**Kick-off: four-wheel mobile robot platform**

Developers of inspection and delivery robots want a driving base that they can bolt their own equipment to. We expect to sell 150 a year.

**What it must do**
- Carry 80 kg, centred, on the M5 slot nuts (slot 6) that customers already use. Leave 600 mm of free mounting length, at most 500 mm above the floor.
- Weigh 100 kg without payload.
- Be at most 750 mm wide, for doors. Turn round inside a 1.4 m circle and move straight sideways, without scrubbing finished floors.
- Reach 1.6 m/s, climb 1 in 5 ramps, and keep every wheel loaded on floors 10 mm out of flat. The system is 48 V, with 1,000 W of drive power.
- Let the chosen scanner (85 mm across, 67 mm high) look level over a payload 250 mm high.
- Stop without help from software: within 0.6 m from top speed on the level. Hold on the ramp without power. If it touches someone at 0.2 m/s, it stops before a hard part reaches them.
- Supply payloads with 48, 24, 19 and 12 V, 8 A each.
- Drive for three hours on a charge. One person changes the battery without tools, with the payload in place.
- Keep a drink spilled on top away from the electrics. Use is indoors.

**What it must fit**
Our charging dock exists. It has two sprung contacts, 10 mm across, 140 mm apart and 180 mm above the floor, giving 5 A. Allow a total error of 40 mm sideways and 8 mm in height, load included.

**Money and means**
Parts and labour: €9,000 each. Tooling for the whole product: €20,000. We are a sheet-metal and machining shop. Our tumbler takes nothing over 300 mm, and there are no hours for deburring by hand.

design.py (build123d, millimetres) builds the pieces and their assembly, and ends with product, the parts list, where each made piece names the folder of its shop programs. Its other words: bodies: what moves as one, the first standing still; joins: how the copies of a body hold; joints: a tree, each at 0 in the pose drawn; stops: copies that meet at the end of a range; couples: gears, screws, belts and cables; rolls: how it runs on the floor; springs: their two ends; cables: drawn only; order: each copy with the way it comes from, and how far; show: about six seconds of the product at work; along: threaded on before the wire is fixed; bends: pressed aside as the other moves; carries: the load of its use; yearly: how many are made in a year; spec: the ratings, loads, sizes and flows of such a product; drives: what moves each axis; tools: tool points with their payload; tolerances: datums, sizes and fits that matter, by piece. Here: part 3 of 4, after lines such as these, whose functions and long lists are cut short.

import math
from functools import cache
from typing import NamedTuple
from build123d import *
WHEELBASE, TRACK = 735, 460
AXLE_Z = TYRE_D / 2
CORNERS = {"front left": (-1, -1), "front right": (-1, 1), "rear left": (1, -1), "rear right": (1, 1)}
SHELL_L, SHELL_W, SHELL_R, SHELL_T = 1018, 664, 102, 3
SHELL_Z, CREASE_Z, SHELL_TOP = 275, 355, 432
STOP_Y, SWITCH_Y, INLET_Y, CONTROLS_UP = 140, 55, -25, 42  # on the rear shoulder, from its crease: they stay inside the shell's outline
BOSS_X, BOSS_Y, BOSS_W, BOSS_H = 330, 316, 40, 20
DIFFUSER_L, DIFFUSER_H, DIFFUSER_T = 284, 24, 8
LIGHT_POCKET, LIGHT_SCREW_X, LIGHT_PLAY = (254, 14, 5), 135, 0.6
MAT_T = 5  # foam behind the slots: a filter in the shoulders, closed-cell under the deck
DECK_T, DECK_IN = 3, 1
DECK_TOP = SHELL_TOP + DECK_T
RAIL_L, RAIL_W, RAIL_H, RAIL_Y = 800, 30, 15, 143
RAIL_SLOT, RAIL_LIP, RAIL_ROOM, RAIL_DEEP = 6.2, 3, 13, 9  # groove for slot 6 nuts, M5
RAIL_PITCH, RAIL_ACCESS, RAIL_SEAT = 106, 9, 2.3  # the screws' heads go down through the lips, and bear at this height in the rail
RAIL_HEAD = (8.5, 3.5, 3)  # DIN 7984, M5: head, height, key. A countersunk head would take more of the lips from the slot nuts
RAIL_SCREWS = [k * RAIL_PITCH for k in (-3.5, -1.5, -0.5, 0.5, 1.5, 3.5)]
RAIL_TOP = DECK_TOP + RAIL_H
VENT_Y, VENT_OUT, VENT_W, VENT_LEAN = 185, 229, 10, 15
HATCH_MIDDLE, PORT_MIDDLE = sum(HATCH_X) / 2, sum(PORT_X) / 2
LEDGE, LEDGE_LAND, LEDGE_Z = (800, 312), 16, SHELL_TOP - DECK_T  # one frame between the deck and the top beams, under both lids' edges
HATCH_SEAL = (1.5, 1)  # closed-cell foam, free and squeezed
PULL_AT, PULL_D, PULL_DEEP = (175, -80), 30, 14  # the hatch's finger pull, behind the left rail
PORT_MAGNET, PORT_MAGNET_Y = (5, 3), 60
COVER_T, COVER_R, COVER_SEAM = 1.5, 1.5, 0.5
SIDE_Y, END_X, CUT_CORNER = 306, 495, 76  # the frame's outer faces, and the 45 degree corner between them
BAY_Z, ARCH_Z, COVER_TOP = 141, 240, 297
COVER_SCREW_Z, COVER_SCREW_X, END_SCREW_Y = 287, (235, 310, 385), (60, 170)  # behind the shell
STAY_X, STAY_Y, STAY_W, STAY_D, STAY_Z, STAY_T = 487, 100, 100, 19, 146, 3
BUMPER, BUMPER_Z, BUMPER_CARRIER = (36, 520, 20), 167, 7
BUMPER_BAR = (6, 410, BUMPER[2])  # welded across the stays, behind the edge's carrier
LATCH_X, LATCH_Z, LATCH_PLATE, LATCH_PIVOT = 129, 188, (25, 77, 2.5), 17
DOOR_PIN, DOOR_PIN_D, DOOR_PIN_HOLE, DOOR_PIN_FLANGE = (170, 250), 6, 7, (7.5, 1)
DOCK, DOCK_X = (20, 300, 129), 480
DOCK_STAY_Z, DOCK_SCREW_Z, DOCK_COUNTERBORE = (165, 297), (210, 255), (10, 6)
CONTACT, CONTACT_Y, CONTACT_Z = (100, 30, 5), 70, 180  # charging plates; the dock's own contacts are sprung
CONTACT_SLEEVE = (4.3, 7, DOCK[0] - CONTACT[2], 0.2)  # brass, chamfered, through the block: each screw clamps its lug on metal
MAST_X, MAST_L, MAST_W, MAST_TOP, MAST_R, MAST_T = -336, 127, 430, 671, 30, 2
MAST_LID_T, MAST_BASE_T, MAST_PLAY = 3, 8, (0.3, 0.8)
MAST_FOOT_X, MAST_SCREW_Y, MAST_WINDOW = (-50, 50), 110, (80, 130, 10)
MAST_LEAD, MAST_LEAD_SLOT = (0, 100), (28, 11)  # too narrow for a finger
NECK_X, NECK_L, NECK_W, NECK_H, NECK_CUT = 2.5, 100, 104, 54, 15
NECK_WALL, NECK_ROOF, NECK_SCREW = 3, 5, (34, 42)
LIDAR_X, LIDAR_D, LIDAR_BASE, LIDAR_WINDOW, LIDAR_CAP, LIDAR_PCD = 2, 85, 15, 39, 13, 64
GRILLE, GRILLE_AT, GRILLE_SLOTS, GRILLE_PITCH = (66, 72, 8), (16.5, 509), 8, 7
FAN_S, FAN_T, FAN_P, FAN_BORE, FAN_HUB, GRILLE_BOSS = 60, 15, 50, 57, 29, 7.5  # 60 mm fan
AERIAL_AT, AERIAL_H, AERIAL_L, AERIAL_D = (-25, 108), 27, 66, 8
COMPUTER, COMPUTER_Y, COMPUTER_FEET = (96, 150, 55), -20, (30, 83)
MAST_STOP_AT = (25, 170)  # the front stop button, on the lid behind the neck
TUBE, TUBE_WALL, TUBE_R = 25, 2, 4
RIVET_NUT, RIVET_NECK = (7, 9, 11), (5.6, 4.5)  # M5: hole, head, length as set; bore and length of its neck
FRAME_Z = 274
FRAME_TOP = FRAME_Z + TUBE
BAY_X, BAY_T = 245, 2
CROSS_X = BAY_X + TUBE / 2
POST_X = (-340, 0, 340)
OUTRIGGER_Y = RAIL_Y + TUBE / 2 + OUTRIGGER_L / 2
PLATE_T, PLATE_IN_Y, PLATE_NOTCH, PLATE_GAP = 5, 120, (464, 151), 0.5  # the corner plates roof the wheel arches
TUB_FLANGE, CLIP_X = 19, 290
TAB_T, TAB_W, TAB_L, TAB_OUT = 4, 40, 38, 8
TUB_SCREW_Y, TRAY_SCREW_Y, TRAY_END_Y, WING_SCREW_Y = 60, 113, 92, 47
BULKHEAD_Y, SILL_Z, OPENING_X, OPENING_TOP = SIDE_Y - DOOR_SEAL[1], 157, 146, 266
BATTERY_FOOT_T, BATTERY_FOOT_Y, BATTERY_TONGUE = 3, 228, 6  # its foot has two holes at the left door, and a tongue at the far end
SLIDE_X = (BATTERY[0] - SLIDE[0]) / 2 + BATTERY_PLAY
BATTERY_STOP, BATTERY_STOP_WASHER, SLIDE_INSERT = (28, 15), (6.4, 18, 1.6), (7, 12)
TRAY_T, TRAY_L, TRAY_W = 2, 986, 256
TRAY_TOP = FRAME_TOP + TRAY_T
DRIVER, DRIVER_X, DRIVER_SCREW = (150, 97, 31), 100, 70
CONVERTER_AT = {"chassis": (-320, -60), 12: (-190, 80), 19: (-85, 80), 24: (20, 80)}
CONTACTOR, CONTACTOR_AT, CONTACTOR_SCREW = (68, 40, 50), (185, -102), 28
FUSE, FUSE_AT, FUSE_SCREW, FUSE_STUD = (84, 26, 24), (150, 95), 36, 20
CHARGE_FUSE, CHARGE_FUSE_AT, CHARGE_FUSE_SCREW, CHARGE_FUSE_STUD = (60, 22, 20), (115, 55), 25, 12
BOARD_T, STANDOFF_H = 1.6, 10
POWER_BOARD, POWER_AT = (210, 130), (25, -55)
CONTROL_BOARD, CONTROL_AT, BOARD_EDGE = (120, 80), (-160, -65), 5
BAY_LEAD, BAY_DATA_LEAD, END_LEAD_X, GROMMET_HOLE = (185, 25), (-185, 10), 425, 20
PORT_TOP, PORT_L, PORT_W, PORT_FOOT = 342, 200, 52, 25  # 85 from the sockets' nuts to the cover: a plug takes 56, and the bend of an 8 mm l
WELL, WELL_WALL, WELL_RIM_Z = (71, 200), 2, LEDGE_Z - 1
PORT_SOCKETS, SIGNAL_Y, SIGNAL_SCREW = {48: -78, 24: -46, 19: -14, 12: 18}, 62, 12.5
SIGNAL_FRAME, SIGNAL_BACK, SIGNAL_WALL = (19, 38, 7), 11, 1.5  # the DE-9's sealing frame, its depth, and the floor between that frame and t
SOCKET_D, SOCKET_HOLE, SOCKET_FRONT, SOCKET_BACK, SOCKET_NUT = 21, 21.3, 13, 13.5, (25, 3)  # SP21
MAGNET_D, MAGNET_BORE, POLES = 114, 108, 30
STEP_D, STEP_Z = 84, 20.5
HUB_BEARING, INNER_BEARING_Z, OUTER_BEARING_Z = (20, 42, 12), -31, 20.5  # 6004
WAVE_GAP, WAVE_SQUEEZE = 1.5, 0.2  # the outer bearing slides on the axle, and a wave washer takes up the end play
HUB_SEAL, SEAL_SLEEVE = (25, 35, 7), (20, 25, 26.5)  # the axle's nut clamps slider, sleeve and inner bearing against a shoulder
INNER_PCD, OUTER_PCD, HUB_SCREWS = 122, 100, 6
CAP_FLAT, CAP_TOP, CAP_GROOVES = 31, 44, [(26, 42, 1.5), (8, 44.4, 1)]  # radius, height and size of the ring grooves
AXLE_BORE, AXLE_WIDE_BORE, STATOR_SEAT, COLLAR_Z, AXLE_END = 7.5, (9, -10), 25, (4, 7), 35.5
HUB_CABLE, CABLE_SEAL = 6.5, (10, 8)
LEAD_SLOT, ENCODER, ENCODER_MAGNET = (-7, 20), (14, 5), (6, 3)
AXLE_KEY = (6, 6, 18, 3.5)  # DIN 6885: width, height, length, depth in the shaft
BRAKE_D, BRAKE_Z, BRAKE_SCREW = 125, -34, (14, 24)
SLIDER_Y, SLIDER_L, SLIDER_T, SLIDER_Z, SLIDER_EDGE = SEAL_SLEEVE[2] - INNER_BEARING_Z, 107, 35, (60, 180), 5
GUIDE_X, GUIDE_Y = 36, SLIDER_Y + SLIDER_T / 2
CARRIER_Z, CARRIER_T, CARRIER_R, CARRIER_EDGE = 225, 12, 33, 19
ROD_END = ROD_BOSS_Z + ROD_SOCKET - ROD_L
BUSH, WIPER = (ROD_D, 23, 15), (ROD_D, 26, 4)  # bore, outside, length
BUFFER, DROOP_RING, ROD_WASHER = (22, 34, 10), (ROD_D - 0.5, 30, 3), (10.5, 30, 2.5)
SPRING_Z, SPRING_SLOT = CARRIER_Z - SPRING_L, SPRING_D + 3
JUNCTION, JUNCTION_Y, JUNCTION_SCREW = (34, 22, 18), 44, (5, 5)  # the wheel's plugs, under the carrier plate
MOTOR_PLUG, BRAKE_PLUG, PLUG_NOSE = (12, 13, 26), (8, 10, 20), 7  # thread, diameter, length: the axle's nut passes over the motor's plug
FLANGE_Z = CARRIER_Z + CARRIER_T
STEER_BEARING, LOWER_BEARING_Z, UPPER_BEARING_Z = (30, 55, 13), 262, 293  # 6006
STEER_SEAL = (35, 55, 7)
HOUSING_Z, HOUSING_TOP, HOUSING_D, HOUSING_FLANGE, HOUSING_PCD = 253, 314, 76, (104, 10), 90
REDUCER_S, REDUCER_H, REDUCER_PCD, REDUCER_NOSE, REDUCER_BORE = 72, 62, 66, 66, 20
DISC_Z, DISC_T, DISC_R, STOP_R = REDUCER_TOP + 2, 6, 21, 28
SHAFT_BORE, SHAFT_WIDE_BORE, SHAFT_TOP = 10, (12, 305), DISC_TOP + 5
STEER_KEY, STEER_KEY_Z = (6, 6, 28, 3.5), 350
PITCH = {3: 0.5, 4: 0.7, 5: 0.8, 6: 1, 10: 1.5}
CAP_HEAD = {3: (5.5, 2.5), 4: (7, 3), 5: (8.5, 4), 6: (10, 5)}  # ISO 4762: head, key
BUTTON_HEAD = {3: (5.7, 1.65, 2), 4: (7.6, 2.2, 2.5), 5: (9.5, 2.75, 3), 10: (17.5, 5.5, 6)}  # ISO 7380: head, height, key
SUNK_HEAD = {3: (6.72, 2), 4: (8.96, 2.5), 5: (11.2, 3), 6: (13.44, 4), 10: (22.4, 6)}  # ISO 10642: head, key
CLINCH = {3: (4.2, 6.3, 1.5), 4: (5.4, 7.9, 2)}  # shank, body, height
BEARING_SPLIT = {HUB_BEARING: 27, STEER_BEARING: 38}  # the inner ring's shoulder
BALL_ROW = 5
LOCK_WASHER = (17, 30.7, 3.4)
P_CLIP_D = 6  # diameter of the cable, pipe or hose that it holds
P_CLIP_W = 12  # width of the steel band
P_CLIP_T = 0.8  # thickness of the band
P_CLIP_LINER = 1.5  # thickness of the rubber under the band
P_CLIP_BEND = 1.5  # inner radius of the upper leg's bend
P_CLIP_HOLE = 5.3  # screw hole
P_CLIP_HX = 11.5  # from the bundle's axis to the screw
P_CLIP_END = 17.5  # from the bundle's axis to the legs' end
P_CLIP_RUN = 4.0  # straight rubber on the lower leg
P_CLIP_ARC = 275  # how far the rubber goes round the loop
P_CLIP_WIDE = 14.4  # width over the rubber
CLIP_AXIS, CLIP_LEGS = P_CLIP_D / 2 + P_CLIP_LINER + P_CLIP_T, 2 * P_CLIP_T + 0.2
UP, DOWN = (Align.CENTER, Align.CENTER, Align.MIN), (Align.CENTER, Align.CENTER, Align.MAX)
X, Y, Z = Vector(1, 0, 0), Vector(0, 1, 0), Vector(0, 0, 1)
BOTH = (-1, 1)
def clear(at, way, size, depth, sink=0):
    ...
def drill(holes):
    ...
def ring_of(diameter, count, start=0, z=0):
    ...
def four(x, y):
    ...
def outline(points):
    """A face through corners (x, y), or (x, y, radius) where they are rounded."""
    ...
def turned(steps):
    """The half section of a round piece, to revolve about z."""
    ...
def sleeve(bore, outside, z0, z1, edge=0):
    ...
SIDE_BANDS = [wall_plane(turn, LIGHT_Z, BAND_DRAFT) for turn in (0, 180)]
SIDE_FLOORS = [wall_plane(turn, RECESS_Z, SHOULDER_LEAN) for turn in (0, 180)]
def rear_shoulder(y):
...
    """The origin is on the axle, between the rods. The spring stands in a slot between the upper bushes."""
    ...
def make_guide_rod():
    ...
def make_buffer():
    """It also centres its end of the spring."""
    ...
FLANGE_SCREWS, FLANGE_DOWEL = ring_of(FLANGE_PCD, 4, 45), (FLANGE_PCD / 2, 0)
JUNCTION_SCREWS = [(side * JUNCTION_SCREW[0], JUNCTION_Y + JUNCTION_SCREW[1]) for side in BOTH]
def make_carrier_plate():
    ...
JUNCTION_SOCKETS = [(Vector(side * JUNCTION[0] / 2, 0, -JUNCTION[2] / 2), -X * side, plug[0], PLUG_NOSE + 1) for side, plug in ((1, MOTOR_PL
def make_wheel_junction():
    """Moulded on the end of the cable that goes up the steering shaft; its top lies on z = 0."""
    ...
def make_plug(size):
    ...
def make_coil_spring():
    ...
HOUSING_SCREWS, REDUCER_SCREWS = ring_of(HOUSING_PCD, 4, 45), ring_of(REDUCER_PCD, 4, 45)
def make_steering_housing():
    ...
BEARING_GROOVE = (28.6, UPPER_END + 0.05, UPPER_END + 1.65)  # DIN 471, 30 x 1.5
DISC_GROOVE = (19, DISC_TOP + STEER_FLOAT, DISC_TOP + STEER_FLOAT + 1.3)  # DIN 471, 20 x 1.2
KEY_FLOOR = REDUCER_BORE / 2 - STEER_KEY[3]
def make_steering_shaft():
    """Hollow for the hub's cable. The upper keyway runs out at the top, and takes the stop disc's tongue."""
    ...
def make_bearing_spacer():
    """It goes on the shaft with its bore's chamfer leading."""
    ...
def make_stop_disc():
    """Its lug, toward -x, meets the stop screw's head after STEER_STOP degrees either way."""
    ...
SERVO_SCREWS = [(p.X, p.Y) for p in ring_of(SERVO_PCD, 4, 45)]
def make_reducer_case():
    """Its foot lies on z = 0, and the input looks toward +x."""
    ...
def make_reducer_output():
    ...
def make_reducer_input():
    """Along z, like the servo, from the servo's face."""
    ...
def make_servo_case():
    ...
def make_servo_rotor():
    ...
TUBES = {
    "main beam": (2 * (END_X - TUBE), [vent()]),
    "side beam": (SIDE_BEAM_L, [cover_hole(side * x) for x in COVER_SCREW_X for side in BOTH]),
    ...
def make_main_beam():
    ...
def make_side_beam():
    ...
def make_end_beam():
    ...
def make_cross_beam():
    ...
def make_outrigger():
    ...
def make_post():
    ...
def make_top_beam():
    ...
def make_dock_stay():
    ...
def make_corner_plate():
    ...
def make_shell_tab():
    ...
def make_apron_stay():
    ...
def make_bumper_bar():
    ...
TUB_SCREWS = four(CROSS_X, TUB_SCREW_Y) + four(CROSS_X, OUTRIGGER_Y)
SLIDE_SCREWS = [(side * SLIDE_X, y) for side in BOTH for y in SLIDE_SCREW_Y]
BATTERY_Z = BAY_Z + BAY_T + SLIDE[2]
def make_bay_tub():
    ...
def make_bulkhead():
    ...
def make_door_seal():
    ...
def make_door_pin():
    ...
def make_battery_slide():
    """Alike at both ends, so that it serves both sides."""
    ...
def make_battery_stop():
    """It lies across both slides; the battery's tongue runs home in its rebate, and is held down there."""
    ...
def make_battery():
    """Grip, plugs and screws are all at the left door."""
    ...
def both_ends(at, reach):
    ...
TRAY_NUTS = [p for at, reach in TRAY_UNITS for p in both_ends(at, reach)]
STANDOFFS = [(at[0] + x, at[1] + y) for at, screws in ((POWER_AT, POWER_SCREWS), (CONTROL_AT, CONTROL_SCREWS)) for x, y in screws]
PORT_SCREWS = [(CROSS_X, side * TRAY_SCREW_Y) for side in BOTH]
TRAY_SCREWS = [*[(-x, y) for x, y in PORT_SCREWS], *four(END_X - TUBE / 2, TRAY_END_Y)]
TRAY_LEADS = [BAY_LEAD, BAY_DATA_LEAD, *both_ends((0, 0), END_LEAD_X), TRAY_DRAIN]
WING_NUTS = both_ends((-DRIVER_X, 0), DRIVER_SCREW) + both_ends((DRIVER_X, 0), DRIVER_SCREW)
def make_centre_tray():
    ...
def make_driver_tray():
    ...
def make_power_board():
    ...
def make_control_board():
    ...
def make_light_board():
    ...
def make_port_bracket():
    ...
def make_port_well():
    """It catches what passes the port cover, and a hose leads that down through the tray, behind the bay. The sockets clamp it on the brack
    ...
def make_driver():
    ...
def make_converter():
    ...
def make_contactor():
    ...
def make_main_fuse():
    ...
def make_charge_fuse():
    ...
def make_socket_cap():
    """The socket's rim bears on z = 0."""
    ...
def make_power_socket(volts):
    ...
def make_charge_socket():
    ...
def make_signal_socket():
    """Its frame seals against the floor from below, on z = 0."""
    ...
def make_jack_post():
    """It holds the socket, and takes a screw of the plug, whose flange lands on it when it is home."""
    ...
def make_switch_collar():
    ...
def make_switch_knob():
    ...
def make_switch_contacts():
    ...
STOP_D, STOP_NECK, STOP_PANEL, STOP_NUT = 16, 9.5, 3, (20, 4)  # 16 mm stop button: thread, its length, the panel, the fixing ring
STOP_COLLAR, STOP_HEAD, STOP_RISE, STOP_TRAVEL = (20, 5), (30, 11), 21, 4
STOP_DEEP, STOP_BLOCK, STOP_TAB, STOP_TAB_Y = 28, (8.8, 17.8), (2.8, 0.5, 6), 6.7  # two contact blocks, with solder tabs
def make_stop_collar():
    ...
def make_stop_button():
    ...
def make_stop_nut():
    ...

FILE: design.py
def make_stop_contacts():
    with BuildPart() as contacts:
        with BuildSketch(Plane.XY.offset(-STOP_NECK)):  # coupling on the collar's end
            RectangleRounded(STOP_COLLAR[0], STOP_COLLAR[0], 2)
        extrude(amount=-6)
        with Locations(-Z * STOP_DEEP):
            with GridLocations(STOP_BLOCK[0], 0, 2, 1):
                Box(STOP_BLOCK[0] - 0.3, STOP_BLOCK[1], STOP_DEEP - STOP_NECK - 6, align=UP)
            with Locations(*four(STOP_BLOCK[0] / 2, STOP_TAB_Y)):
                Box(*STOP_TAB, align=DOWN)
    return contacts.part


def make_computer():
    long, wide, high = COMPUTER
    with BuildPart() as computer:
        Box(long, 2 * COMPUTER_FEET[1] + 14, 3, align=UP)
        Box(long, wide, high, align=UP)
        with Locations((0, -15, high)), GridLocations(8, 0, 11, 1):
            Box(4, wide - 30, 20, mode=Mode.SUBTRACT)
        drill([clear((x, y, 0), Z, 4, 3) for x, y in four(*COMPUTER_FEET)])
    return computer.part


def make_fan_frame():
    with BuildPart() as frame:
        with BuildSketch():
            RectangleRounded(FAN_S, FAN_S, 4)
            Circle(FAN_BORE / 2, mode=Mode.SUBTRACT)
            with Locations(*FAN_SCREWS):
                Circle(2.15, mode=Mode.SUBTRACT)
        extrude(amount=FAN_T)
        with BuildSketch():
            Circle(FAN_HUB / 2)
            with PolarLocations(FAN_BORE / 4, 3, -90):
                Rectangle(FAN_BORE / 2 + 1, 3.8)
        extrude(amount=2.4)
    return frame.part


def make_fan_rotor():
    with BuildPart() as rotor:
        with Locations((0, 0, 2.4)):
            Cylinder(FAN_HUB / 2, FAN_T - 3, align=UP)
        with PolarLocations(FAN_HUB / 2 + 5, 7), Locations(Location((0, 0, 8.6), (48, 0, 0))):
            Box(15, 13, 1)
    return rotor.part


# ======================================================================== Standard parts


def socket_screw(head, d, length, key, top):
    with BuildPart() as screw:
        revolve(turned([(0, -length), (d, -length, 0.6 * PITCH[d]), *head, (0, top)]), Axis.Z)
        with BuildSketch(Plane.XY.offset(top)):
            RegularPolygon(key / 2, 6, major_radius=False)
        extrude(amount=-0.45 * d, mode=Mode.SUBTRACT)
    return screw.part


@cache
def make_cap_screw(d, length):
    head, key = CAP_HEAD[d]
    return socket_screw([(d, 0), (head, 0), (head, d, 0.08 * d)], d, length, key, d)


@cache
def make_button_screw(d, length):
    head, high, key = BUTTON_HEAD[d]
    return socket_screw([(d, 0), (head, 0), (head, 0.15 * high), (0.85 * head, 0.6 * high), (0.5 * head, high)], d, length, key, high)


@cache
def make_sunk_screw(d, length):
    head, key = SUNK_HEAD[d]
    return socket_screw([(d, (d - head) / 2), (head, 0)], d, length, key, 0)


def make_tapping_screw():
    with BuildPart() as screw:
        revolve(turned([(0, -22), (0.7, -22), (3.5, -19.2), (3.5, 0), (6.6, 0), (6.6, 2.9, 1), (0, 2.9)]), Axis.Z)
    return screw.part


def make_rail_screw():
    """DIN 7984, M5 x 20."""
    head, high, key = RAIL_HEAD
    return socket_screw([(5, 0), (head, 0), (head, high, 0.4)], 5, 20, key, high)


def make_thumb_screw():
    """DIN 464, M6 x 16."""
    with BuildPart() as screw:
        revolve(turned([(0, -16), (6, -16, 0.6), (6, 0), (12, 0), (12, 10), (24, 10, 0.5), (24, 15, 0.5), (0, 15)]), Axis.Z)
    return screw.part


@cache
def make_nut(d, flats, high):
    with BuildPart() as nut:
        with BuildSketch():
            RegularPolygon(flats / 2, 6, major_radius=False)
            Circle(d / 2, mode=Mode.SUBTRACT)
        extrude(amount=high)
    return nut.part


def make_rivet_nut():
    """Its head's face lies on z = 0."""
    (hole, head, long), (neck, neck_l) = RIVET_NUT, RIVET_NECK
    with BuildPart() as nut:
        revolve(turned([(neck, 0), (head, 0), (hole, (hole - head) / 2), (hole, -long, 0.4), (5, -long), (5, -neck_l), (neck, -neck_l)]), Axis.Z)
    return nut.part


def make_p_clip_band():
    r, b = P_CLIP_D / 2 + P_CLIP_LINER + P_CLIP_T / 2, P_CLIP_BEND + P_CLIP_T / 2  # to the middle of the band: the loop, the upper leg's bend
    zl, zu = r + P_CLIP_T / 2, 1.5 * P_CLIP_T + 0.2
    fall = math.asin((zl - zu - b) / (r + b))
    xb = (r + b) * math.cos(fall)
    deg = math.degrees(fall)
    with BuildPart() as band:
        with BuildLine(Plane.XZ) as path:
            Line((P_CLIP_END, P_CLIP_T / 2), (0, P_CLIP_T / 2))
            CenterArc((0, zl), r, -90, -270 - deg)
            CenterArc((xb, zu + b), b, 180 - deg, 90 + deg)
            Line((xb, zu), (P_CLIP_END, zu))
        with BuildSketch(Plane(origin=(P_CLIP_END, 0, P_CLIP_T / 2), x_dir=(0, 1, 0), z_dir=(-1, 0, 0))):
            Rectangle(P_CLIP_W, P_CLIP_T)
        sweep(path=path.line)
        with Locations((P_CLIP_HX, 0)):
            Cylinder(P_CLIP_HOLE / 2, 10, mode=Mode.SUBTRACT)
        fillet(band.edges().filter_by(Axis.Z).group_by(Axis.X)[-1], 0.4 * P_CLIP_W)  # the legs' rounded ends
    return band.part


def make_p_clip_liner():
    r = P_CLIP_D / 2 + P_CLIP_LINER  # the band's inside
    zl = r + P_CLIP_T
    with BuildPart() as liner:
        with BuildSketch(Plane.YZ) as channel:  # a channel that grips the band's edges
            with Locations((0, (P_CLIP_T + P_CLIP_LINER - 0.8) / 2)):
                Rectangle(P_CLIP_WIDE, P_CLIP_T + P_CLIP_LINER + 0.8)
            with Locations((0, P_CLIP_T / 2)):
                Rectangle(P_CLIP_W + 0.1, P_CLIP_T + 0.1, mode=Mode.SUBTRACT)
            with Locations((0, -0.5)):
                Rectangle(P_CLIP_W - 4, 1.2, mode=Mode.SUBTRACT)
        extrude(amount=P_CLIP_RUN)
        revolve(channel.sketch, axis=Axis((0, 0, zl), (0, 1, 0)), revolution_arc=P_CLIP_ARC)
        split(bisect_by=Plane.XY)  # the screw presses the lips flat on the face below
    return liner.part


def make_insert(d, outside, length):
    with BuildPart() as insert:
        revolve(sleeve(d, outside, -length, 0), Axis.Z)
    return insert.part


@cache
def make_ring(bore, outside, high, edge=0):
    with BuildPart() as ring:
        revolve(sleeve(bore, outside, 0, high, edge), Axis.Z)
    return ring.part


def make_inner_ring(size):
    (bore, _, wide), shoulder = size, BEARING_SPLIT[size]
    with BuildPart() as ring:
        revolve(turned([(bore, 0, 0.4), (shoulder, 0), (shoulder, wide), (bore, wide, 0.4)]), Axis.Z)
        revolve(sleeve(shoulder, shoulder + BALL_ROW, (wide - BALL_ROW) / 2, (wide + BALL_ROW) / 2), Axis.Z)
    return ring.part


def make_outer_ring(size):
    (_, outside, wide), shoulder, race = size, BEARING_SPLIT[size], BALL_ROW + 0.1
    with BuildPart() as ring:
        revolve(sleeve(shoulder + 0.6, outside, 0, wide, 0.4), Axis.Z)
        revolve(sleeve(shoulder, shoulder + BALL_ROW + 0.6, (wide - race) / 2, (wide + race) / 2), Axis.Z, mode=Mode.SUBTRACT)
    return ring.part


def make_lip_seal(size):
    shaft, outside, wide = size
    with BuildPart() as seal:
        revolve(turned([(shaft + 3, 0), (outside, 0, 0.5), (outside, wide, 0.5), (outside - 4, wide), (outside - 4, 2), (shaft + 5, 2), (shaft + 5, wide - 0.4), (shaft + 3, wide - 0.4), (shaft, 5), (shaft + 3, 2)]), Axis.Z)
    return seal.part


def make_o_ring(bore):
    with BuildPart() as ring:
        Torus((bore + RING_D) / 2, RING_D / 2)
    return ring.part


def make_wave_washer():
    def wave(radius):
        rise = (WAVE_GAP + WAVE_SQUEEZE - 0.4) / 2
        return Edge.make_spline([(p.X, p.Y, rise + rise * math.cos(math.radians(30 * k))) for k, p in enumerate(ring_of(2 * radius, 36))], periodic=True)

    with BuildPart() as washer:
        extrude(Face.make_surface_from_curves(wave(10.4), wave(13)), amount=0.4, dir=Z)
    return washer.part


def make_wiper():
    """Its face lies on z = 0. One lip keeps dirt out, the other keeps grease in."""
    bore, outside, wide = WIPER
    lip = bore - 0.2
    with BuildPart() as wiper:
        revolve(turned([(bore + 3, 0), (outside, 0), (outside, -wide, 0.3), (bore + 3, -wide), (lip, 0.5 - wide), (bore + 2, -wide / 2), (lip, -0.5)]), Axis.Z)
    return wiper.part


def make_circlip(groove):
    """DIN 471, a tenth thinner than its groove."""
    inner, thick = groove[0] / 2, groove[2] - groove[1] - 0.1
    with BuildPart() as clip:
        with BuildSketch():
            with Locations((0, 0.45)):
                Circle(1.2 * inner)
            with Locations((0, -inner - 1.2)):
                RectangleRounded(10, 5.4, 1)
            Circle(inner, mode=Mode.SUBTRACT)
            Rectangle(3.3, 15, align=(Align.CENTER, Align.MAX), mode=Mode.SUBTRACT)
            with Locations((-3.3, -inner - 1.7), (3.3, -inner - 1.7)):
                Circle(0.85, mode=Mode.SUBTRACT)
        extrude(amount=thick)
    return clip.part


def make_bore_circlip(groove):
    """DIN 472, a tenth thinner than its groove."""
    outer = groove[0] / 2
    with BuildPart() as clip:
        with BuildSketch():
            Circle(outer)
            with Locations((0, -0.9)):
                Circle(outer - 3.2, mode=Mode.SUBTRACT)
            with Locations((0, 3.9 - outer)):
                RectangleRounded(16, 4.6, 1)
            Rectangle(6, outer, align=(Align.CENTER, Align.MAX), mode=Mode.SUBTRACT)
            with Locations((-5.5, 3.9 - outer), (5.5, 3.9 - outer)):
                Circle(1.25, mode=Mode.SUBTRACT)
        extrude(amount=groove[2] - groove[1] - 0.1)
    return clip.part


def make_key(size):
    """DIN 6885 A; it lies along x."""
    with BuildPart() as key:
        with BuildSketch():
            SlotOverall(size[2], size[0])
        extrude(amount=size[1])
        chamfer(key.edges().filter_by(Plane.XY), 0.3)
    return key.part


def make_dowel():
    with BuildPart() as dowel:
        revolve(turned([(0, 0), (4, 0, 0.4), (4, 12, 0.4), (0, 12)]), Axis.Z)
    return dowel.part


def make_clinch_nut(d):
    shank, body, high = CLINCH[d]
    with BuildPart() as nut:
        revolve(turned([(d, -0.9), (shank, -0.9), (shank, 0), (body, 0), (body, high), (d, high)]), Axis.Z)
    return nut.part


def make_slot_nut():
    """Its shoulders bear on z = 0."""
    with BuildPart() as nut:
        with BuildSketch(Plane.YZ):
            add(outline([(-5.3, 0), (-5.3, -3.2), (-3.5, -5), (3.5, -5), (5.3, -3.2), (5.3, 0), (2.95, 0), (2.95, 0.9), (-2.95, 0.9), (-2.95, 0)]))
        extrude(amount=6, both=True)
        Cylinder(2.5, 20, mode=Mode.SUBTRACT)
    return nut.part


def make_grommet(panel):
    with BuildPart() as grommet:
        revolve(turned([(15, 2), (25, 2, 0.8), (25, 0), (GROMMET_HOLE, 0), (GROMMET_HOLE, -panel), (22.5, -panel), (20, -panel - 2.5), (15, -panel - 2.5)]), Axis.Z)
    return grommet.part


# ======================================================================== Where the copies stand

HALF_TURN, FLIP = Rot(0, 0, 180), Rot(180, 0, 0)
TURNS = [Rot(0, 0, 0), HALF_TURN]  # left side, right side
AXES = [Pos(sx * WHEELBASE / 2, sy * TRACK / 2, 0) for sx, sy in CORNERS.values()]
OUTBOARD = [Y * sy for _, sy in CORNERS.values()]
MODULES = [axis * TURNS[out.Y > 0] for axis, out in zip(AXES, OUTBOARD)]  # all four are alike: y runs inboard
HUBS = [module * Pos(0, 0, AXLE_Z) * Rot(90, 0, 0) for module in MODULES]
JUNCTIONS = [module * Pos(0, JUNCTION_Y, CARRIER_Z) for module in MODULES]
REDUCERS = [axis * Pos(0, 0, HOUSING_TOP) * TURNS[sx > 0] for axis, (sx, _) in zip(AXES, CORNERS.values())]
SERVOS = [reducer * Plane((REDUCER_NOSE, 0, REDUCER_H / 2), -Y, -X).location for reducer in REDUCERS]
DRIVERS = [Pos(sx * DRIVER_X, sy * OUTRIGGER_Y, TRAY_TOP) * TURNS[sy < 0] for sx, sy in CORNERS.values()]
DOORS = [turn * Pos(0, -SIDE_Y, 0) for turn in TURNS]
LATCHES = [door * Pos(side * LATCH_X, -COVER_T, LATCH_Z + LATCH_PIVOT) * Rot(90, 0, 0) for door in DOORS for side in BOTH]
LIGHTS = [band.offset(-SHELL_T).location for band in SIDE_BANDS]
BOSSES = [Pos(x, y, FRAME_TOP) * TURNS[y < 0] for x, y in four(BOSS_X, BOSS_Y)]
MAST = Pos(MAST_X, 0, RAIL_TOP)
NECK = MAST * Pos(NECK_X, 0, MAST_H)
LIDAR = NECK * Pos(LIDAR_X, 0, NECK_H)
GRILLES = [MAST * Plane((GRILLE_AT[0], side * MAST_W / 2, FAN_Z), -X * side, Y * side).location for side in BOTH]
FAN_BACKS = [grille * Pos(0, 0, -MAST_T - FAN_T) for grille in GRILLES]
FANS = [FAN_BACKS[0], GRILLES[1] * Pos(0, 0, -MAST_T) * Rot(0, 180, 0)]  # the left one draws air in, the right one blows it out
AERIALS = [MAST * Pos(AERIAL_AT[0], side * AERIAL_AT[1], MAST_H) for side in BOTH]
DOCK_FACE = Pos(DOCK_X + DOCK[0] / 2, 0, FRAME_Z)
STOPS = [MAST * Pos(*MAST_STOP_AT, MAST_H), rear_shoulder(STOP_Y)]
SWITCH, INLET = rear_shoulder(SWITCH_Y), rear_shoulder(INLET_Y)
PANEL, SIGNAL_SOCKET = Pos(CROSS_X, 0, PORT_TOP - TRAY_T), Pos(CROSS_X, SIGNAL_Y, PORT_TOP + WELL_WALL - SIGNAL_WALL)
BUMPER_SEAT = HALF_TURN * Pos(STAY_X, 0, BUMPER_Z)
HATCH = Pos(HATCH_MIDDLE, 0, SHELL_TOP + HATCH_SEAL[1])
BEAM_Z, BOARD_Z = FRAME_Z + TUBE / 2, FRAME_TOP + STANDOFF_H


def facing(point, way):
    """A place whose z looks along `way`: for a screw, the way its head looks."""
    return Plane(point, z_dir=way).location


def on(frames, points, way=Z):
    return [frame * facing(point, way) for frame in frames for point in points]


def level(points, z, way=Z):
    return [facing((p[0], p[1], z), way) for p in map(tuple, points)]


def on_guides(z, way=Z):
    return on(MODULES, [(x, y, z) for x, y in GUIDES], way)


def copies(piece, places):
    return [place * piece for place in places]

BEAMS = {
    "Side beam": [turn * Pos(0, SIDE_Y - TUBE / 2, BEAM_Z) for turn in TURNS[::-1]],
    "End beam": [Rot(0, 0, -90 * side) * Pos(0, END_X - TUBE / 2, BEAM_Z) for side in BOTH],
    "Cross beam": [Pos(side * CROSS_X, 0, BEAM_Z) * Rot(0, 0, 90) for side in BOTH],
    "Outrigger": [Pos(x, y, BEAM_Z) * Rot(0, 0, 90) for x, y in four(CROSS_X, OUTRIGGER_Y)],
    "Top beam": [turn * Pos(0, RAIL_Y, LEDGE_Z - TUBE / 2) for turn in TURNS[::-1]],
    "Dock stay": [Pos(END_X - 1.5 * TUBE, side * CONTACT_Y, sum(DOCK_STAY_Z) / 2) * Rot(0, 90, 0) for side in BOTH],
}
RIVET_NUTS = [(f"{name}-{n}", place * facing(hole.at, -hole.way)) for name, places in BEAMS.items() for n, place in enumerate(places, 1) for hole in TUBES[name.lower()][1] if hole.sink]
CLIPS = [Plane((sx * CLIP_X, sy * (RAIL_Y + TUBE / 2), LEDGE_Z - TUBE / 2 - P_CLIP_HX), Z, Y * sy).location for sx, sy in CORNERS.values()]
CONTACT_SCREWS = on([DOCK_FACE], [hole.at for hole in contact_screw_holes()], -X)
BRAKE_SCREWS = [(x, SLIDER_Y + SLIDER_T, AXLE_Z + z) for x, z in four(*BRAKE_SCREW)]
WIPERS = [module * facing((x, y, z), way) for module in MODULES for z, way in zip(SLIDER_Z, (-Z, Z)) for x, y in GUIDES]
BUFFERS = [module * facing((0, GUIDE_Y, z), way) for module in MODULES for z, way in ((SPRING_Z, Z), (CARRIER_Z, -Z))]
MOTOR_PLUGS, BRAKE_PLUGS = (on(JUNCTIONS, [at], -way) for at, way, _, _ in JUNCTION_SOCKETS)
BATTERY_STOP_SEATS = level(both_ends((0, BATTERY_FOOT_Y), SLIDE_X), BATTERY_Z + BATTERY_STOP[1])
POWER_SOCKETS = [PANEL * Pos(0, y, 0) for y in PORT_SOCKETS.values()]

if __name__ == "__main__":
    assembly = Compound(children=[
        # Frame
        *copies(make_main_beam(), [Pos(0, side * RAIL_Y, BEAM_Z) for side in BOTH]),  # Main beam
        *copies(make_side_beam(), BEAMS["Side beam"]),  # Side beam
        *copies(make_end_beam(), BEAMS["End beam"]),  # End beam
        *copies(make_cross_beam(), BEAMS["Cross beam"]),  # Cross beam
        *copies(make_outrigger(), BEAMS["Outrigger"]),  # Outrigger
        *copies(make_post(), [Pos(x, side * RAIL_Y, (FRAME_TOP + LEDGE_Z - TUBE) / 2) * Rot(0, 90, 0) for side in BOTH for x in POST_X]),  # Post
        *copies(make_top_beam(), BEAMS["Top beam"]),  # Top beam
        *copies(make_dock_stay(), BEAMS["Dock stay"]),  # Dock stay
        *copies(make_corner_plate(), [axis * Pos(0, 0, FRAME_Z - PLATE_T / 2) * Rot(180 * (sy < 0), 180 * (sx < 0), 0) for axis, (sx, sy) in zip(AXES, CORNERS.values())]),  # Corner plate
        *copies(make_shell_tab(), BOSSES),  # Shell tab
        *copies(make_apron_stay(), [Pos(-STAY_X, side * STAY_Y, STAY_Z) for side in BOTH]),  # Apron stay
        BUMPER_SEAT * make_bumper_bar(),  # Bumper bar-1
        *copies(make_rivet_nut(), [place for _, place in RIVET_NUTS]),  # Rivet nut
        # Battery bay and doors
        Pos(0, 0, 0) * make_bay_tub(),  # Bay tub-1
        *copies(make_bulkhead(), [turn * Pos(0, BAY_T - BULKHEAD_Y, 0) * Rot(90, 0, 0) for turn in TURNS]),  # Bulkhead
        *copies(make_door_seal(), [turn * Pos(0, -BULKHEAD_Y, 0) * Rot(90, 0, 0) for turn in TURNS]),  # Door seal
        *copies(make_button_screw(5, 12), level(TUB_SCREWS, FRAME_Z - BAY_T, -Z)),  # Tub screw
        *copies(make_battery_slide(), [turn * Pos(SLIDE_X, 0, BAY_Z + BAY_T) for turn in TURNS[::-1]]),  # Battery slide
        *copies(make_insert(6, *SLIDE_INSERT), level(four(SLIDE_X, BATTERY_FOOT_Y), BATTERY_Z)),  # Slide insert
        *copies(make_button_screw(5, 12), level(SLIDE_SCREWS, BAY_Z, -Z)),  # Slide screw
        Pos(0, BATTERY_FOOT_Y, BATTERY_Z) * make_battery_stop(),  # Battery stop-1
        *copies(make_ring(*BATTERY_STOP_WASHER), BATTERY_STOP_SEATS),  # Battery stop washer
        *copies(make_cap_screw(6, 25), on(BATTERY_STOP_SEATS, [Z * BATTERY_STOP_WASHER[2]])),  # Battery stop screw
        Pos(0, 0, BATTERY_Z) * make_battery(),  # Battery-1
        *copies(make_thumb_screw(), level(both_ends((0, -BATTERY_FOOT_Y), SLIDE_X), BATTERY_Z + BATTERY_FOOT_T)),  # Battery screw
        *copies(make_door(), DOORS),  # Door
        *copies(make_door_pin(), on(DOORS, [(side * DOOR_PIN[0], 0, DOOR_PIN[1]) for side in BOTH], Y)),  # Door pin
        *copies(make_latch_body(), LATCHES),  # Latch body
        *copies(make_latch_handle(), LATCHES),  # Latch handle
        *copies(make_nut(16, 19, 3), on(LATCHES, [(0, 0, -COVER_T)], -Z)),  # Latch nut
        *copies(make_latch_cam(), [latch * TURNS[k % 2 == 0] for k, latch in enumerate(LATCHES)]),  # Latch cam
        # Steering
        *copies(make_steering_housing(), AXES),  # Steering housing
        *copies(make_cap_screw(6, 16), on(AXES, [p + Z * FRAME_Z for p in HOUSING_SCREWS])),  # Housing screw
        *copies(make_outer_ring(STEER_BEARING), on(AXES, [Z * LOWER_BEARING_Z, Z * UPPER_BEARING_Z])),  # Steering bearing outer
        *copies(make_inner_ring(STEER_BEARING), on(AXES, [Z * LOWER_BEARING_Z, Z * UPPER_BEARING_Z])),  # Steering bearing inner
        *copies(make_bearing_spacer(), on(AXES, [Z * UPPER_BEARING_Z], -Z)),  # Bearing spacer
        *copies(make_circlip(BEARING_GROOVE), on(AXES, [Z * (BEARING_GROOVE[1] + 0.05)])),  # Bearing circlip
        *copies(make_lip_seal(STEER_SEAL), on(AXES, [Z * (HOUSING_Z + 0.5)])),  # Steering seal
        *copies(make_steering_shaft(), MODULES),  # Steering shaft
        *copies(make_key(STEER_KEY), [module * Plane((0, -KEY_FLOOR, STEER_KEY_Z), Z, -Y).location for module in MODULES]),  # Steering key
        *copies(make_reducer_case(), REDUCERS),  # Reducer case
        *copies(make_reducer_output(), [module * Pos(0, 0, HOUSING_TOP) for module in MODULES]),  # Reducer output
        *copies(make_reducer_input(), SERVOS),  # Reducer input
        *copies(make_cap_screw(5, 60), on(REDUCERS, [p + Z * (REDUCER_H - 11) for p in REDUCER_SCREWS])),  # Reducer screw
        *copies(make_servo_case(), SERVOS),  # Servo case
        *copies(make_servo_rotor(), SERVOS),  # Servo rotor
        *copies(make_cap_screw(5, 16), on(SERVOS, [(x, y, -7) for x, y in SERVO_SCREWS], -Z)),  # Servo screw
        *copies(make_stop_disc(), [module * Pos(0, 0, DISC_Z + DISC_T / 2) * Rot(0, 180 * (sx != sy), 0) for module, (sx, sy) in zip(MODULES, CORNERS.values())]),  # Stop disc
        *copies(make_cap_screw(6, 10), on(REDUCERS, [(STOP_R, 0, REDUCER_H)])),  # Stop screw
        *copies(make_circlip(DISC_GROOVE), [module * Pos(0, 0, DISC_GROOVE[1] + 0.05) for module in MODULES]),  # Disc circlip
        *copies(make_ring(HUB_CABLE, CABLE_SEAL[0] + 0.6, CABLE_SEAL[1], 0.6), on(AXES, [Z * SHAFT_TOP], -Z)),  # Shaft cable bush
        *copies(make_p_clip_band(), CLIPS),  # Cable clip
        *copies(make_p_clip_liner(), CLIPS),  # Clip liner
        *copies(make_ring(5.3, 10, 1), on(CLIPS, [(P_CLIP_HX, 0, CLIP_LEGS)])),  # Clip washer
        *copies(make_button_screw(5, 12), on(CLIPS, [(P_CLIP_HX, 0, CLIP_LEGS + 1)])),  # Clip screw
        # Carriers and suspension
        *copies(make_carrier_plate(), [module * Pos(0, 0, FLANGE_Z) for module in MODULES]),  # Carrier plate
        *copies(make_sunk_screw(6, 20), on(MODULES, [p + Z * CARRIER_Z for p in FLANGE_SCREWS], -Z)),  # Flange screw
        *copies(make_dowel(), on(MODULES, [(*FLANGE_DOWEL, FLANGE_Z - 6)])),  # Flange dowel
        *copies(make_guide_rod(), on_guides(ROD_END)),  # Guide rod
        *copies(make_sunk_screw(10, 30), on_guides(FLANGE_Z)),  # Rod screw
        *copies(make_slider(), [module * Pos(0, GUIDE_Y, AXLE_Z) for module in MODULES]),  # Slider
        *copies(make_ring(*BUSH, 0.4), on(WIPERS, [-Z * WIPER[2]], -Z)),  # Guide bush
        *copies(make_wiper(), WIPERS),  # Rod wiper
        *copies(make_buffer(), BUFFERS),  # Buffer
        *copies(make_coil_spring(), on(MODULES, [(0, GUIDE_Y, SPRING_Z)])),  # Coil spring
        *copies(make_ring(*DROOP_RING), on_guides(ROD_END)),  # Droop ring
        *copies(make_ring(*ROD_WASHER), on_guides(ROD_END, -Z)),  # Rod washer
        *copies(make_button_screw(10, 20), on_guides(ROD_END - ROD_WASHER[2], -Z)),  # Rod end screw
        *copies(make_wheel_junction(), JUNCTIONS),  # Wheel junction
        *copies(make_cap_screw(3, 25), on(MODULES, [(x, y, CARRIER_Z - JUNCTION[2]) for x, y in JUNCTION_SCREWS], -Z)),  # Junction screw
        *copies(make_plug(MOTOR_PLUG), MOTOR_PLUGS),  # Motor plug
        *copies(make_plug(BRAKE_PLUG), BRAKE_PLUGS),  # Brake plug
        # Hub motors and brakes
        *copies(make_brake_body(), HUBS),  # Brake body
        *copies(make_brake_disc(), HUBS),  # Brake disc
        *copies(make_cap_screw(5, 45), on(MODULES, BRAKE_SCREWS, Y)),  # Brake screw
        *copies(make_axle(), HUBS),  # Axle
        *copies(make_key(AXLE_KEY), [hub * Plane((AXLE_KEY_FLOOR, 0, AXLE_KEY_Z), Z, X).location for hub in HUBS]),  # Axle key
        *copies(make_ring(*LOCK_WASHER), on(HUBS, [Z * AXLE_NUT_Z], -Z)),  # Axle washer
        *copies(make_nut(16, 24, 8), on(HUBS, [Z * (AXLE_NUT_Z - LOCK_WASHER[2])], -Z)),  # Axle nut
        *copies(make_ring(HUB_CABLE, CABLE_SEAL[0] + 0.6, CABLE_SEAL[1], 0.6), on(HUBS, [Z * AXLE_TAIL])),  # Cable seal
        *copies(make_ring(*SEAL_SLEEVE, 0.3), on(HUBS, [-Z * SLIDER_Y])),  # Seal sleeve
        *copies(make_stator(), HUBS),  # Stator
        *copies(make_windings(), HUBS),  # Windings
        *copies(make_encoder(), on(HUBS, [Z * AXLE_END])),  # Wheel encoder
        *copies(make_magnet(*ENCODER_MAGNET), on(HUBS, [Z * MAGNET_Z])),  # Encoder magnet
        *copies(make_inner_ring(HUB_BEARING), on(HUBS, [Z * INNER_BEARING_Z, Z * OUTER_BEARING_Z])),  # Hub bearing inner
        *copies(make_outer_ring(HUB_BEARING), on(HUBS, [Z * INNER_BEARING_Z, Z * OUTER_BEARING_Z])),  # Hub bearing outer
        *copies(make_wave_washer(), on(HUBS, [Z * WAVE_Z])),  # Wave washer
        *copies(make_bore_circlip(LID_GROOVE), on(HUBS, [Z * (LID_GROOVE[1] + 0.05)])),  # Cover circlip
        *copies(make_lip_seal(HUB_SEAL), on(HUBS, [Z * SEAL_Z])),  # Hub seal
        *copies(make_rotor_ring(), HUBS),  # Rotor ring
        *copies(make_magnet_ring(), HUBS),  # Magnet ring
        *copies(make_outer_cover(), HUBS),  # Outer cover
        *copies(make_inner_cover(), HUBS),  # Inner cover
        *copies(make_o_ring(STEP_D - 2 * RING_D), on(HUBS, [Z * CAP_RING_Z])),  # Outer O-ring
        *copies(make_o_ring(MAGNET_D - 2 * RING_D), on(HUBS, [Z * LID_RING_Z])),  # Inner O-ring
        *copies(make_sunk_screw(4, 10), on(HUBS, ring_of(OUTER_PCD, HUB_SCREWS, z=CAP_FLAT))),  # Outer cover screw
        *copies(make_button_screw(4, 12), on(HUBS, ring_of(INNER_PCD, HUB_SCREWS, 30, LID_Z), -Z)),  # Inner cover screw
        *copies(make_tyre(), HUBS),  # Tyre
        # Electrics
        Pos(0, 0, FRAME_TOP) * make_centre_tray(),  # Centre tray-1
        *copies(make_driver_tray(), [Pos(0, side * OUTRIGGER_Y, FRAME_TOP) for side in BOTH]),  # Driver tray
        *copies(make_clinch_nut(4), level(TRAY_NUTS + [(x, side * OUTRIGGER_Y) for side in BOTH for x, _ in WING_NUTS], FRAME_TOP, -Z)),  # Tray nut
        *copies(make_button_screw(4, 8), level(TRAY_NUTS + [(x, side * OUTRIGGER_Y) for side in BOTH for x, _ in WING_NUTS], TRAY_TOP + 3)),  # Unit screw
        *copies(make_button_screw(5, 16), level(TRAY_SCREWS, TRAY_TOP) + level(PORT_SCREWS, TRAY_TOP + TRAY_T)),  # Centre tray screw
        *copies(make_button_screw(5, 12), level(four(CROSS_X, OUTRIGGER_Y - WING_SCREW_Y) + four(CROSS_X, OUTRIGGER_Y + WING_SCREW_Y), TRAY_TOP)),  # Driver tray screw
        *copies(make_grommet(TRAY_T), level(TRAY_LEADS, TRAY_TOP)),  # Tray grommet
        *copies(make_driver(), DRIVERS),  # Servo driver
        *copies(make_converter(), level([CONVERTER_AT[12], CONVERTER_AT["chassis"]], TRAY_TOP)),  # Converter 12 V
        *copies(make_converter(), level([CONVERTER_AT[19]], TRAY_TOP)),  # Converter 19 V
        *copies(make_converter(), level([CONVERTER_AT[24]], TRAY_TOP)),  # Converter 24 V
        Pos(*CONTACTOR_AT, TRAY_TOP) * make_contactor(),  # Contactor-1
        Pos(*FUSE_AT, TRAY_TOP) * make_main_fuse(),  # Main fuse-1
        Pos(*CHARGE_FUSE_AT, TRAY_TOP) * make_charge_fuse(),  # Charge fuse-1
        *copies(make_ring(3, CLINCH[3][0], STANDOFF_H), level(STANDOFFS, FRAME_TOP)),  # Standoff
        Pos(*POWER_AT, BOARD_Z) * make_power_board(),  # Power board-1
        Pos(*CONTROL_AT, BOARD_Z) * make_control_board(),  # Control board-1
        *copies(make_button_screw(3, 8), level(STANDOFFS, BOARD_Z + BOARD_T)),  # Board screw
        Pos(CROSS_X, 0, TRAY_TOP) * make_port_bracket(),  # Port bracket-1
        Pos(PORT_MIDDLE, 0, PORT_TOP) * make_port_well(),  # Port well-1
        POWER_SOCKETS[0] * make_power_socket(48),  # Socket 48 V-1
        POWER_SOCKETS[1] * make_power_socket(24),  # Socket 24 V-1
        POWER_SOCKETS[2] * make_power_socket(19),  # Socket 19 V-1
        POWER_SOCKETS[3] * make_power_socket(12),  # Socket 12 V-1
        *copies(make_nut(SOCKET_D, *SOCKET_NUT), on(POWER_SOCKETS, [Z * (TRAY_T + WELL_WALL)])),  # Power socket nut
        *copies(make_socket_cap(), on([*POWER_SOCKETS, INLET * Pos(0, 0, -SHELL_T)], [Z * SOCKET_FRONT])),  # Socket cap
        SIGNAL_SOCKET * make_signal_socket(),  # Signal socket-1
        *copies(make_jack_post(), on([SIGNAL_SOCKET], [(0, side * SIGNAL_SCREW, SIGNAL_WALL) for side in BOTH])),  # Jack post
        # Covers, bumper and dock
        HALF_TURN * make_front_cover_left(),  # Front cover left-1
        HALF_TURN * make_front_cover_right(),  # Front cover right-1
        Pos(0, 0, 0) * make_rear_cover_left(),  # Rear cover left-1
        Pos(0, 0, 0) * make_rear_cover_right(),  # Rear cover right-1
        HALF_TURN * make_apron(),  # Apron-1
        *copies(make_button_screw(5, 12), on(TURNS, [(side * x, -SIDE_Y - COVER_T, COVER_SCREW_Z) for side in BOTH for x in COVER_SCREW_X], -Y)),  # Side cover screw
        *copies(make_button_screw(5, 12), on(TURNS, [(-END_X - COVER_T, side * y, COVER_SCREW_Z) for side in BOTH for y in END_SCREW_Y], -X)),  # End cover screw
        BUMPER_SEAT * Pos(BUMPER_BAR[0], 0, 0) * make_bumper(),  # Bumper-1
        *copies(make_button_screw(4, 12), on([BUMPER_SEAT], BUMPER_SCREWS, -X)),  # Bumper screw
        DOCK_FACE * make_dock_block(),  # Dock block-1
        *copies(make_dock_contact(), [DOCK_FACE * Plane((-CONTACT[2], side * CONTACT_Y, CONTACT_Z - FRAME_Z), Y, X).location for side in BOTH]),  # Dock contact
        *copies(make_ring(*CONTACT_SLEEVE), on(CONTACT_SCREWS, [-Z * CONTACT_SLEEVE[2]])),  # Contact sleeve
        *copies(make_ring(4.3, 9, 0.8), CONTACT_SCREWS),  # Contact washer
        *copies(make_cap_screw(4, 20), on(CONTACT_SCREWS, [Z * 0.8])),  # Contact screw
        *copies(make_cap_screw(5, 25), on([DOCK_FACE], [at - X * DOCK_COUNTERBORE[1] for at in DOCK_SCREWS], X)),  # Dock screw
        # Shell
        Pos(0, 0, 0) * make_shell(),  # Shell-1
        *copies(make_shell_boss(), [boss * Pos(0, 0, TAB_T) for boss in BOSSES]),  # Shell boss
        *copies(make_insert(5, 6, 10), on(BOSSES, [Z * TAB_T], -Z)),  # Boss insert
        *copies(make_cap_screw(5, 12), on(BOSSES, [(0, 0, 0)], -Z)),  # Shell screw
        *copies(make_diffuser(), LIGHTS),  # Diffuser
        *copies(make_light_board(), [light * Pos(0, 0, -DIFFUSER_T - BOARD_T) for light in LIGHTS]),  # Light board
        *copies(make_button_screw(3, 8), on(LIGHTS, [(side * LIGHT_SCREW_X, 0, -DIFFUSER_T - BOARD_T) for side in BOTH], -Z)),  # Light screw
        *copies(make_shoulder_mat(), [floor.offset(-SHELL_T - MAT_T).location for floor in SIDE_FLOORS]),  # Shoulder mat
        *copies(make_stop_collar(), STOPS),  # Stop button collar
        *copies(make_stop_button(), STOPS),  # Stop button
        *copies(make_stop_nut(), STOPS),  # Stop button nut
        *copies(make_stop_contacts(), STOPS),  # Stop button contacts
        SWITCH * make_switch_collar(),  # Main switch collar-1
        SWITCH * make_switch_knob(),  # Main switch knob-1
        SWITCH * Pos(0, 0, -SHELL_T) * FLIP * make_ring(22, 29, 6, 0.5),  # Main switch nut-1
        SWITCH * make_switch_contacts(),  # Main switch contacts-1
        INLET * Pos(0, 0, -SHELL_T) * make_charge_socket(),  # Charge socket-1
        INLET * make_nut(SOCKET_D, *SOCKET_NUT),  # Charge socket nut-1
        # Deck and rails
        Pos(0, 0, SHELL_TOP) * make_deck(),  # Deck-1
        Pos(0, 0, LEDGE_Z) * make_deck_ledge(),  # Deck ledge-1
        *copies(make_clinch_nut(3), level(HATCH_SCREWS, LEDGE_Z, -Z)),  # Ledge nut
        *copies(make_magnet(*PORT_MAGNET), level(PORT_MAGNETS, LEDGE_Z)),  # Cover magnet
        *copies(make_deck_mat(), [Pos(0, side * (VENT_Y + VENT_OUT) / 2, SHELL_TOP - MAT_T) for side in BOTH]),  # Deck mat
        Pos(MAST_X + MAST_LEAD[0], MAST_LEAD[1], DECK_TOP) * make_grommet(DECK_T),  # Deck grommet-1
        Pos(HATCH_MIDDLE, 0, SHELL_TOP) * make_hatch_seal(),  # Hatch seal-1
        HATCH * make_hatch(),  # Hatch-1
        HATCH * Pos(*PULL_AT, DECK_T) * make_hatch_pull(),  # Hatch pull-1
        Pos(PORT_MIDDLE, 0, SHELL_TOP) * make_port_cover(),  # Port cover-1
        *copies(make_sunk_screw(3, 10), level(HATCH_SCREWS, DECK_TOP + HATCH_SEAL[1])),  # Hatch screw
        *copies(make_rail(), [Pos(0, side * RAIL_Y, DECK_TOP) for side in BOTH]),  # Rail
        *copies(make_rail_screw(), level([(x, side * RAIL_Y) for side in BOTH for x in RAIL_SCREWS], DECK_TOP + RAIL_SEAT)),  # Rail screw
        # Mast
        *copies(make_slot_nut(), [MAST * Pos(x, side * RAIL_Y, -RAIL_LIP) for x in MAST_FOOT_X for side in BOTH]),  # Slot nut
        MAST * make_mast_base(),  # Mast base-1
        *copies(make_cap_screw(5, 16), on([MAST], [(x, side * RAIL_Y, MAST_BASE_T) for x in MAST_FOOT_X for side in BOTH])),  # Mast foot screw
        MAST * Pos(0, COMPUTER_Y, MAST_BASE_T) * make_computer(),  # Computer-1
        *copies(make_button_screw(4, 10), on([MAST], [(x, COMPUTER_Y + y, MAST_BASE_T + 3) for x, y in four(*COMPUTER_FEET)])),  # Computer screw
        MAST * make_mast_wall(),  # Mast wall-1
        MAST * Plane((MAST_L / 2 - MAST_T, 0, 0), Y, X).location * make_mast_back(),  # Mast back-1
        MAST * Pos(0, 0, MAST_H - MAST_LID_T) * make_mast_lid(),  # Mast lid-1
        *copies(make_button_screw(4, 10), [MAST * facing((i * MAST_L / 2, j * MAST_SCREW_Y, MAST_BASE_T / 2), X * i) for i in BOTH for j in BOTH]),  # Mast hood screw
        *copies(make_grille(), GRILLES),  # Grille
        *copies(make_fan_frame(), FANS),  # Fan frame
        *copies(make_fan_rotor(), FANS),  # Fan rotor
        *copies(make_tapping_screw(), on(FAN_BACKS, FAN_SCREWS, -Z)),  # Fan screw
        *copies(make_aerial(), AERIALS),  # Aerial
        *copies(make_nut(6.35, 8, 2), on(AERIALS, [-Z * MAST_LID_T], -Z)),  # Aerial nut
        NECK * make_neck(),  # Neck-1
        *copies(make_button_screw(4, 12), on([NECK], [(x, y, -MAST_LID_T) for x, y in NECK_SCREWS], -Z)),  # Neck screw

        LIDAR * make_lidar_base(),  # Lidar base-1
        LIDAR * facing((LIDAR_D / 2 + 1, 0, LIDAR_BASE / 2), X) * make_lidar_plug(),  # Lidar plug-1
        LIDAR * Pos(0, 0, LIDAR_BASE) * make_lidar_window(),  # Lidar window-1
        LIDAR * Pos(0, 0, LIDAR_BASE + LIDAR_WINDOW) * make_lidar_cap(),  # Lidar cap-1
        *copies(make_cap_screw(4, 12), on([LIDAR], ring_of(LIDAR_PCD, 4, z=-NECK_ROOF), -Z)),  # Lidar screw
    ])


# ======================================================================== Pieces


def made(material, finish, *names, **more):
    return {name: {"folder": name.lower().replace(" ", "_"), "material": material, "finish": finish, **more} for name in names}


def standard(size, *names, finish="zinc steel"):
    return {name: {"bought": size, "finish": finish} for name in names}


def part(sold_as, material, finish, grams, *threads, **more):
    return {"bought": sold_as, "material": material, "finish": finish, "grams": grams, **({"threads": list(threads)} if threads else {}), **more}


def thread(d, pitch, start, end, male=False):
    return {"male": male, "d": d, "pitch": pitch, "from": list(start), "to": list(end)}


def on_axis(d, pitch, z0, z1, male=False):
    return thread(d, pitch, (0, 0, z0), (0, 0, z1), male)


def threads_of(holes, pitch=None):
    return [thread(d, pitch or PITCH[d], at, at + way * depth) for at, way, d, depth in holes]


HUB_MOTOR = "outer-rotor frameless servo motor 114 x 36, 27 slots, 30 poles, 48 V, 250 W, 13 N m"
REDUCER = "hollow right-angle planetary reducer, size 72, 50 to 1, 40 N m, bore 20"
SERVO = "servo motor, 60 flange, 48 V, 100 W, 3000 rpm, 0.32 N m, multi-turn absolute encoder"
BRAKE = "spring-applied disc brake, enclosed, 125 x 23.5, 20 N m, 24 V 25 W, square 44, with release screws"
LATCH = "quarter-turn handle latch 25 x 77, ramped cam 27, grip 5.5, keyed"
STOP_BUTTON = "emergency stop button 16 mm, 30 mm head, twist release, 2 NC, 3 A, IP65"
MAIN_SWITCH = "rotary battery switch 22 mm, 60 V DC, 100 A, IP65"
LOCK_PAIR, PANEL_NUT = "wedge-lock washer pair M16, 17 x 30.7 x 3.4", "panel nut M21 x 1, 25 across flats, 3 high"
CABLE_INSERT = "sealing insert for a 6.5 mm cable in a 10 mm bore, 8 long, nbr"
P_CLIP = "P-clip 6 mm, band 12 wide, rubber-lined steel, M5"
SCANNER = "16-line lidar 85 x 67, 12 to 24 V, 9 W"
FAN, AERIAL = "axial fan 60 x 60 x 15, 12 V 1.6 W, 28 m3/h", "hinged 2.4 GHz aerial on an SMA bulkhead"

PIECES = {
    **made("mild steel S235", "black paint", "Main beam", "Side beam", "End beam", "Cross beam", "Outrigger", "Post", "Top beam", "Dock stay", "Corner plate", "Shell tab", "Apron stay"),
    **made("structural steel S355", "black paint", "Bumper bar"),
    **made("aluminium 5052-H32", "black paint", "Bay tub", "Bulkhead", "Front cover left", "Front cover right", "Rear cover left", "Rear cover right", "Apron"),
    **made("steel DC01", "#e6e6e6 paint", "Door"),
    **made("acetal (POM)", "black plastic", "Battery slide", "Battery stop", "Dock block"),
    **made("copper", "nickel", "Dock contact"),
    **made("aluminium 6061-T6", "black paint", "Carrier plate", "Slider", "Outer cover", "Inner cover"),
    **made("aluminium 6061-T6", "aluminium", "Steering housing", "Mast base"),
    **made("aluminium 6061-T6", "white paint", "Neck"),
    **made("alloy steel 42CrMo4", "zinc steel", "Axle", threads=[on_axis(16, 1.5, AXLE_TAIL, AXLE_RELIEF[1], male=True)]),
    **made("steel C45", "zinc steel", "Steering shaft"),
    **made("mild steel S235", "blackened steel", "Bearing spacer"),
    **made("mild steel S235", "black paint", "Rotor ring"),
    **made("structural steel S355", "zinc steel", "Stop disc"),
    **made("spring steel", "black paint", "Coil spring"),
    **made("rubber NR", "black rubber", "Tyre"),
    **made("aluminium 5052-H32", "aluminium", "Centre tray", "Driver tray", "Port bracket"),
    **made("aluminium 5052-H32", "#d8d8d8 paint", "Deck", "Deck ledge", "Hatch"),
    **made("steel DC01", "#d8d8d8 paint", "Port cover"),
    **made("aluminium 5052-H32", "white paint", "Mast wall", "Mast back", "Mast lid"),
    **made("aluminium 6063-T6", "anodised aluminium", "Rail"),
    **made("ABS", "white paint", "Shell"),
    **made("ABS", "white plastic", "Shell boss"),
    **made("PA12", "white plastic", "Grille"),
    **made("PA12", "black plastic", "Port well"),
    **made("acrylic", "#22e6f0 plastic", "Diffuser"),
    **made("foam", "black foam", "Shoulder mat", "Deck mat", "Hatch seal", "Door seal"),
    **made("FR4", "green", "Power board", "Control board", "Light board"),
    **standard("ISO4762 M3x25", "Junction screw"),
    **standard("ISO4762 M4x12", "Lidar screw"),
    **standard("ISO4762 M4x20", "Contact screw"),
    **standard("ISO4762 M5x12", "Shell screw"),
    **standard("ISO4762 M5x16", "Servo screw", "Mast foot screw"),
    **standard("ISO4762 M5x25", "Dock screw"),
    **standard("ISO4762 M5x45", "Brake screw"),
    **standard("ISO4762 M5x60", "Reducer screw"),
    **standard("ISO4762 M6x10", "Stop screw"),
    **standard("ISO4762 M6x16", "Housing screw"),
    **standard("ISO4762 M6x25", "Battery stop screw"),
    **standard("ISO7380 M3x8", "Board screw", "Light screw"),
    **standard("ISO7380 M4x8", "Unit screw"),
    **standard("ISO7380 M4x10", "Computer screw", "Mast hood screw"),
    **standard("ISO7380 M4x12", "Neck screw", "Inner cover screw", "Bumper screw"),
    **standard("ISO7380 M5x12", "Tub screw", "Slide screw", "Driver tray screw", "Side cover screw", "End cover screw", "Clip screw"),
    **standard("ISO7380 M5x16", "Centre tray screw"),
    **standard("ISO7380 M10x20", "Rod end screw"),
    **standard("ISO10642 M3x10", "Hatch screw"),
    **standard("ISO10642 M4x10", "Outer cover screw", finish="blackened steel"),
    **standard("ISO10642 M6x20", "Flange screw"),
    **standard("ISO10642 M10x30", "Rod screw"),
    **standard("TAPPING 3.5x22", "Fan screw"),
    **standard("ISO4035 M16x1.5", "Axle nut"),
    **standard("ISO7089 M4", "Contact washer"),
    **standard("ISO7089 M5", "Clip washer"),
    **standard("ISO2338 4x12", "Flange dowel", finish="steel"),
    **standard("CLINCH M3", "Ledge nut"),
    **standard("CLINCH M4", "Tray nut"),
    **standard("STANDOFF M3x10", "Standoff"),
    **standard("INSERT M5x10", "Boss insert", finish="brass"),
    **standard("INSERT M6x12", "Slide insert", finish="brass"),
    **standard("ORING 81x1.5", "Outer O-ring", finish="black rubber"),
    **standard("ORING 111x1.5", "Inner O-ring", finish="black rubber"),
    **standard("MAGNET 5x3", "Cover magnet", finish="nickel"),
    "Encoder magnet": part("encoder magnet 6 x 3, diametrically magnetised, N35H", "neodymium", "nickel", 0.6),
    "Hub bearing inner": part("ball bearing 6004-2RS, 20 x 42 x 12", "bearing steel", "steel", 27),
    "Hub bearing outer": part("ball bearing 6004-2RS, 20 x 42 x 12", "bearing steel", "steel", 42),
    "Steering bearing inner": part("ball bearing 6006-2RS, 30 x 55 x 13", "bearing steel", "steel", 40),
    "Steering bearing outer": part("ball bearing 6006-2RS, 30 x 55 x 13", "bearing steel", "steel", 76),
    "Steering seal": part("rotary shaft seal 35 x 55 x 7, type A, nbr", "rubber", "black rubber", 18),
    "Hub seal": part("rotary shaft seal 25 x 35 x 7, type AS, nbr", "rubber", "black rubber", 8),
    "Seal sleeve": part("inner ring LR 20 x 25 x 26.5, hardened and ground", "stainless steel", "steel", 36),
    "Contact sleeve": part("round spacer sleeve for M4, 4.3 x 7 x 15, nickel-plated brass", "brass", "nickel", 3),
    "Cable seal": part(CABLE_INSERT, "rubber", "black rubber", 0.6),
    "Shaft cable bush": part(CABLE_INSERT, "rubber", "black rubber", 0.6),
    "Cable clip": part(P_CLIP, "zinc steel", "zinc steel", 4.4),
    "Clip liner": part(P_CLIP, "rubber", "black rubber", 0.7, flexible=True),
    "Axle washer": part(LOCK_PAIR, "hardened steel", "zinc steel", 13),
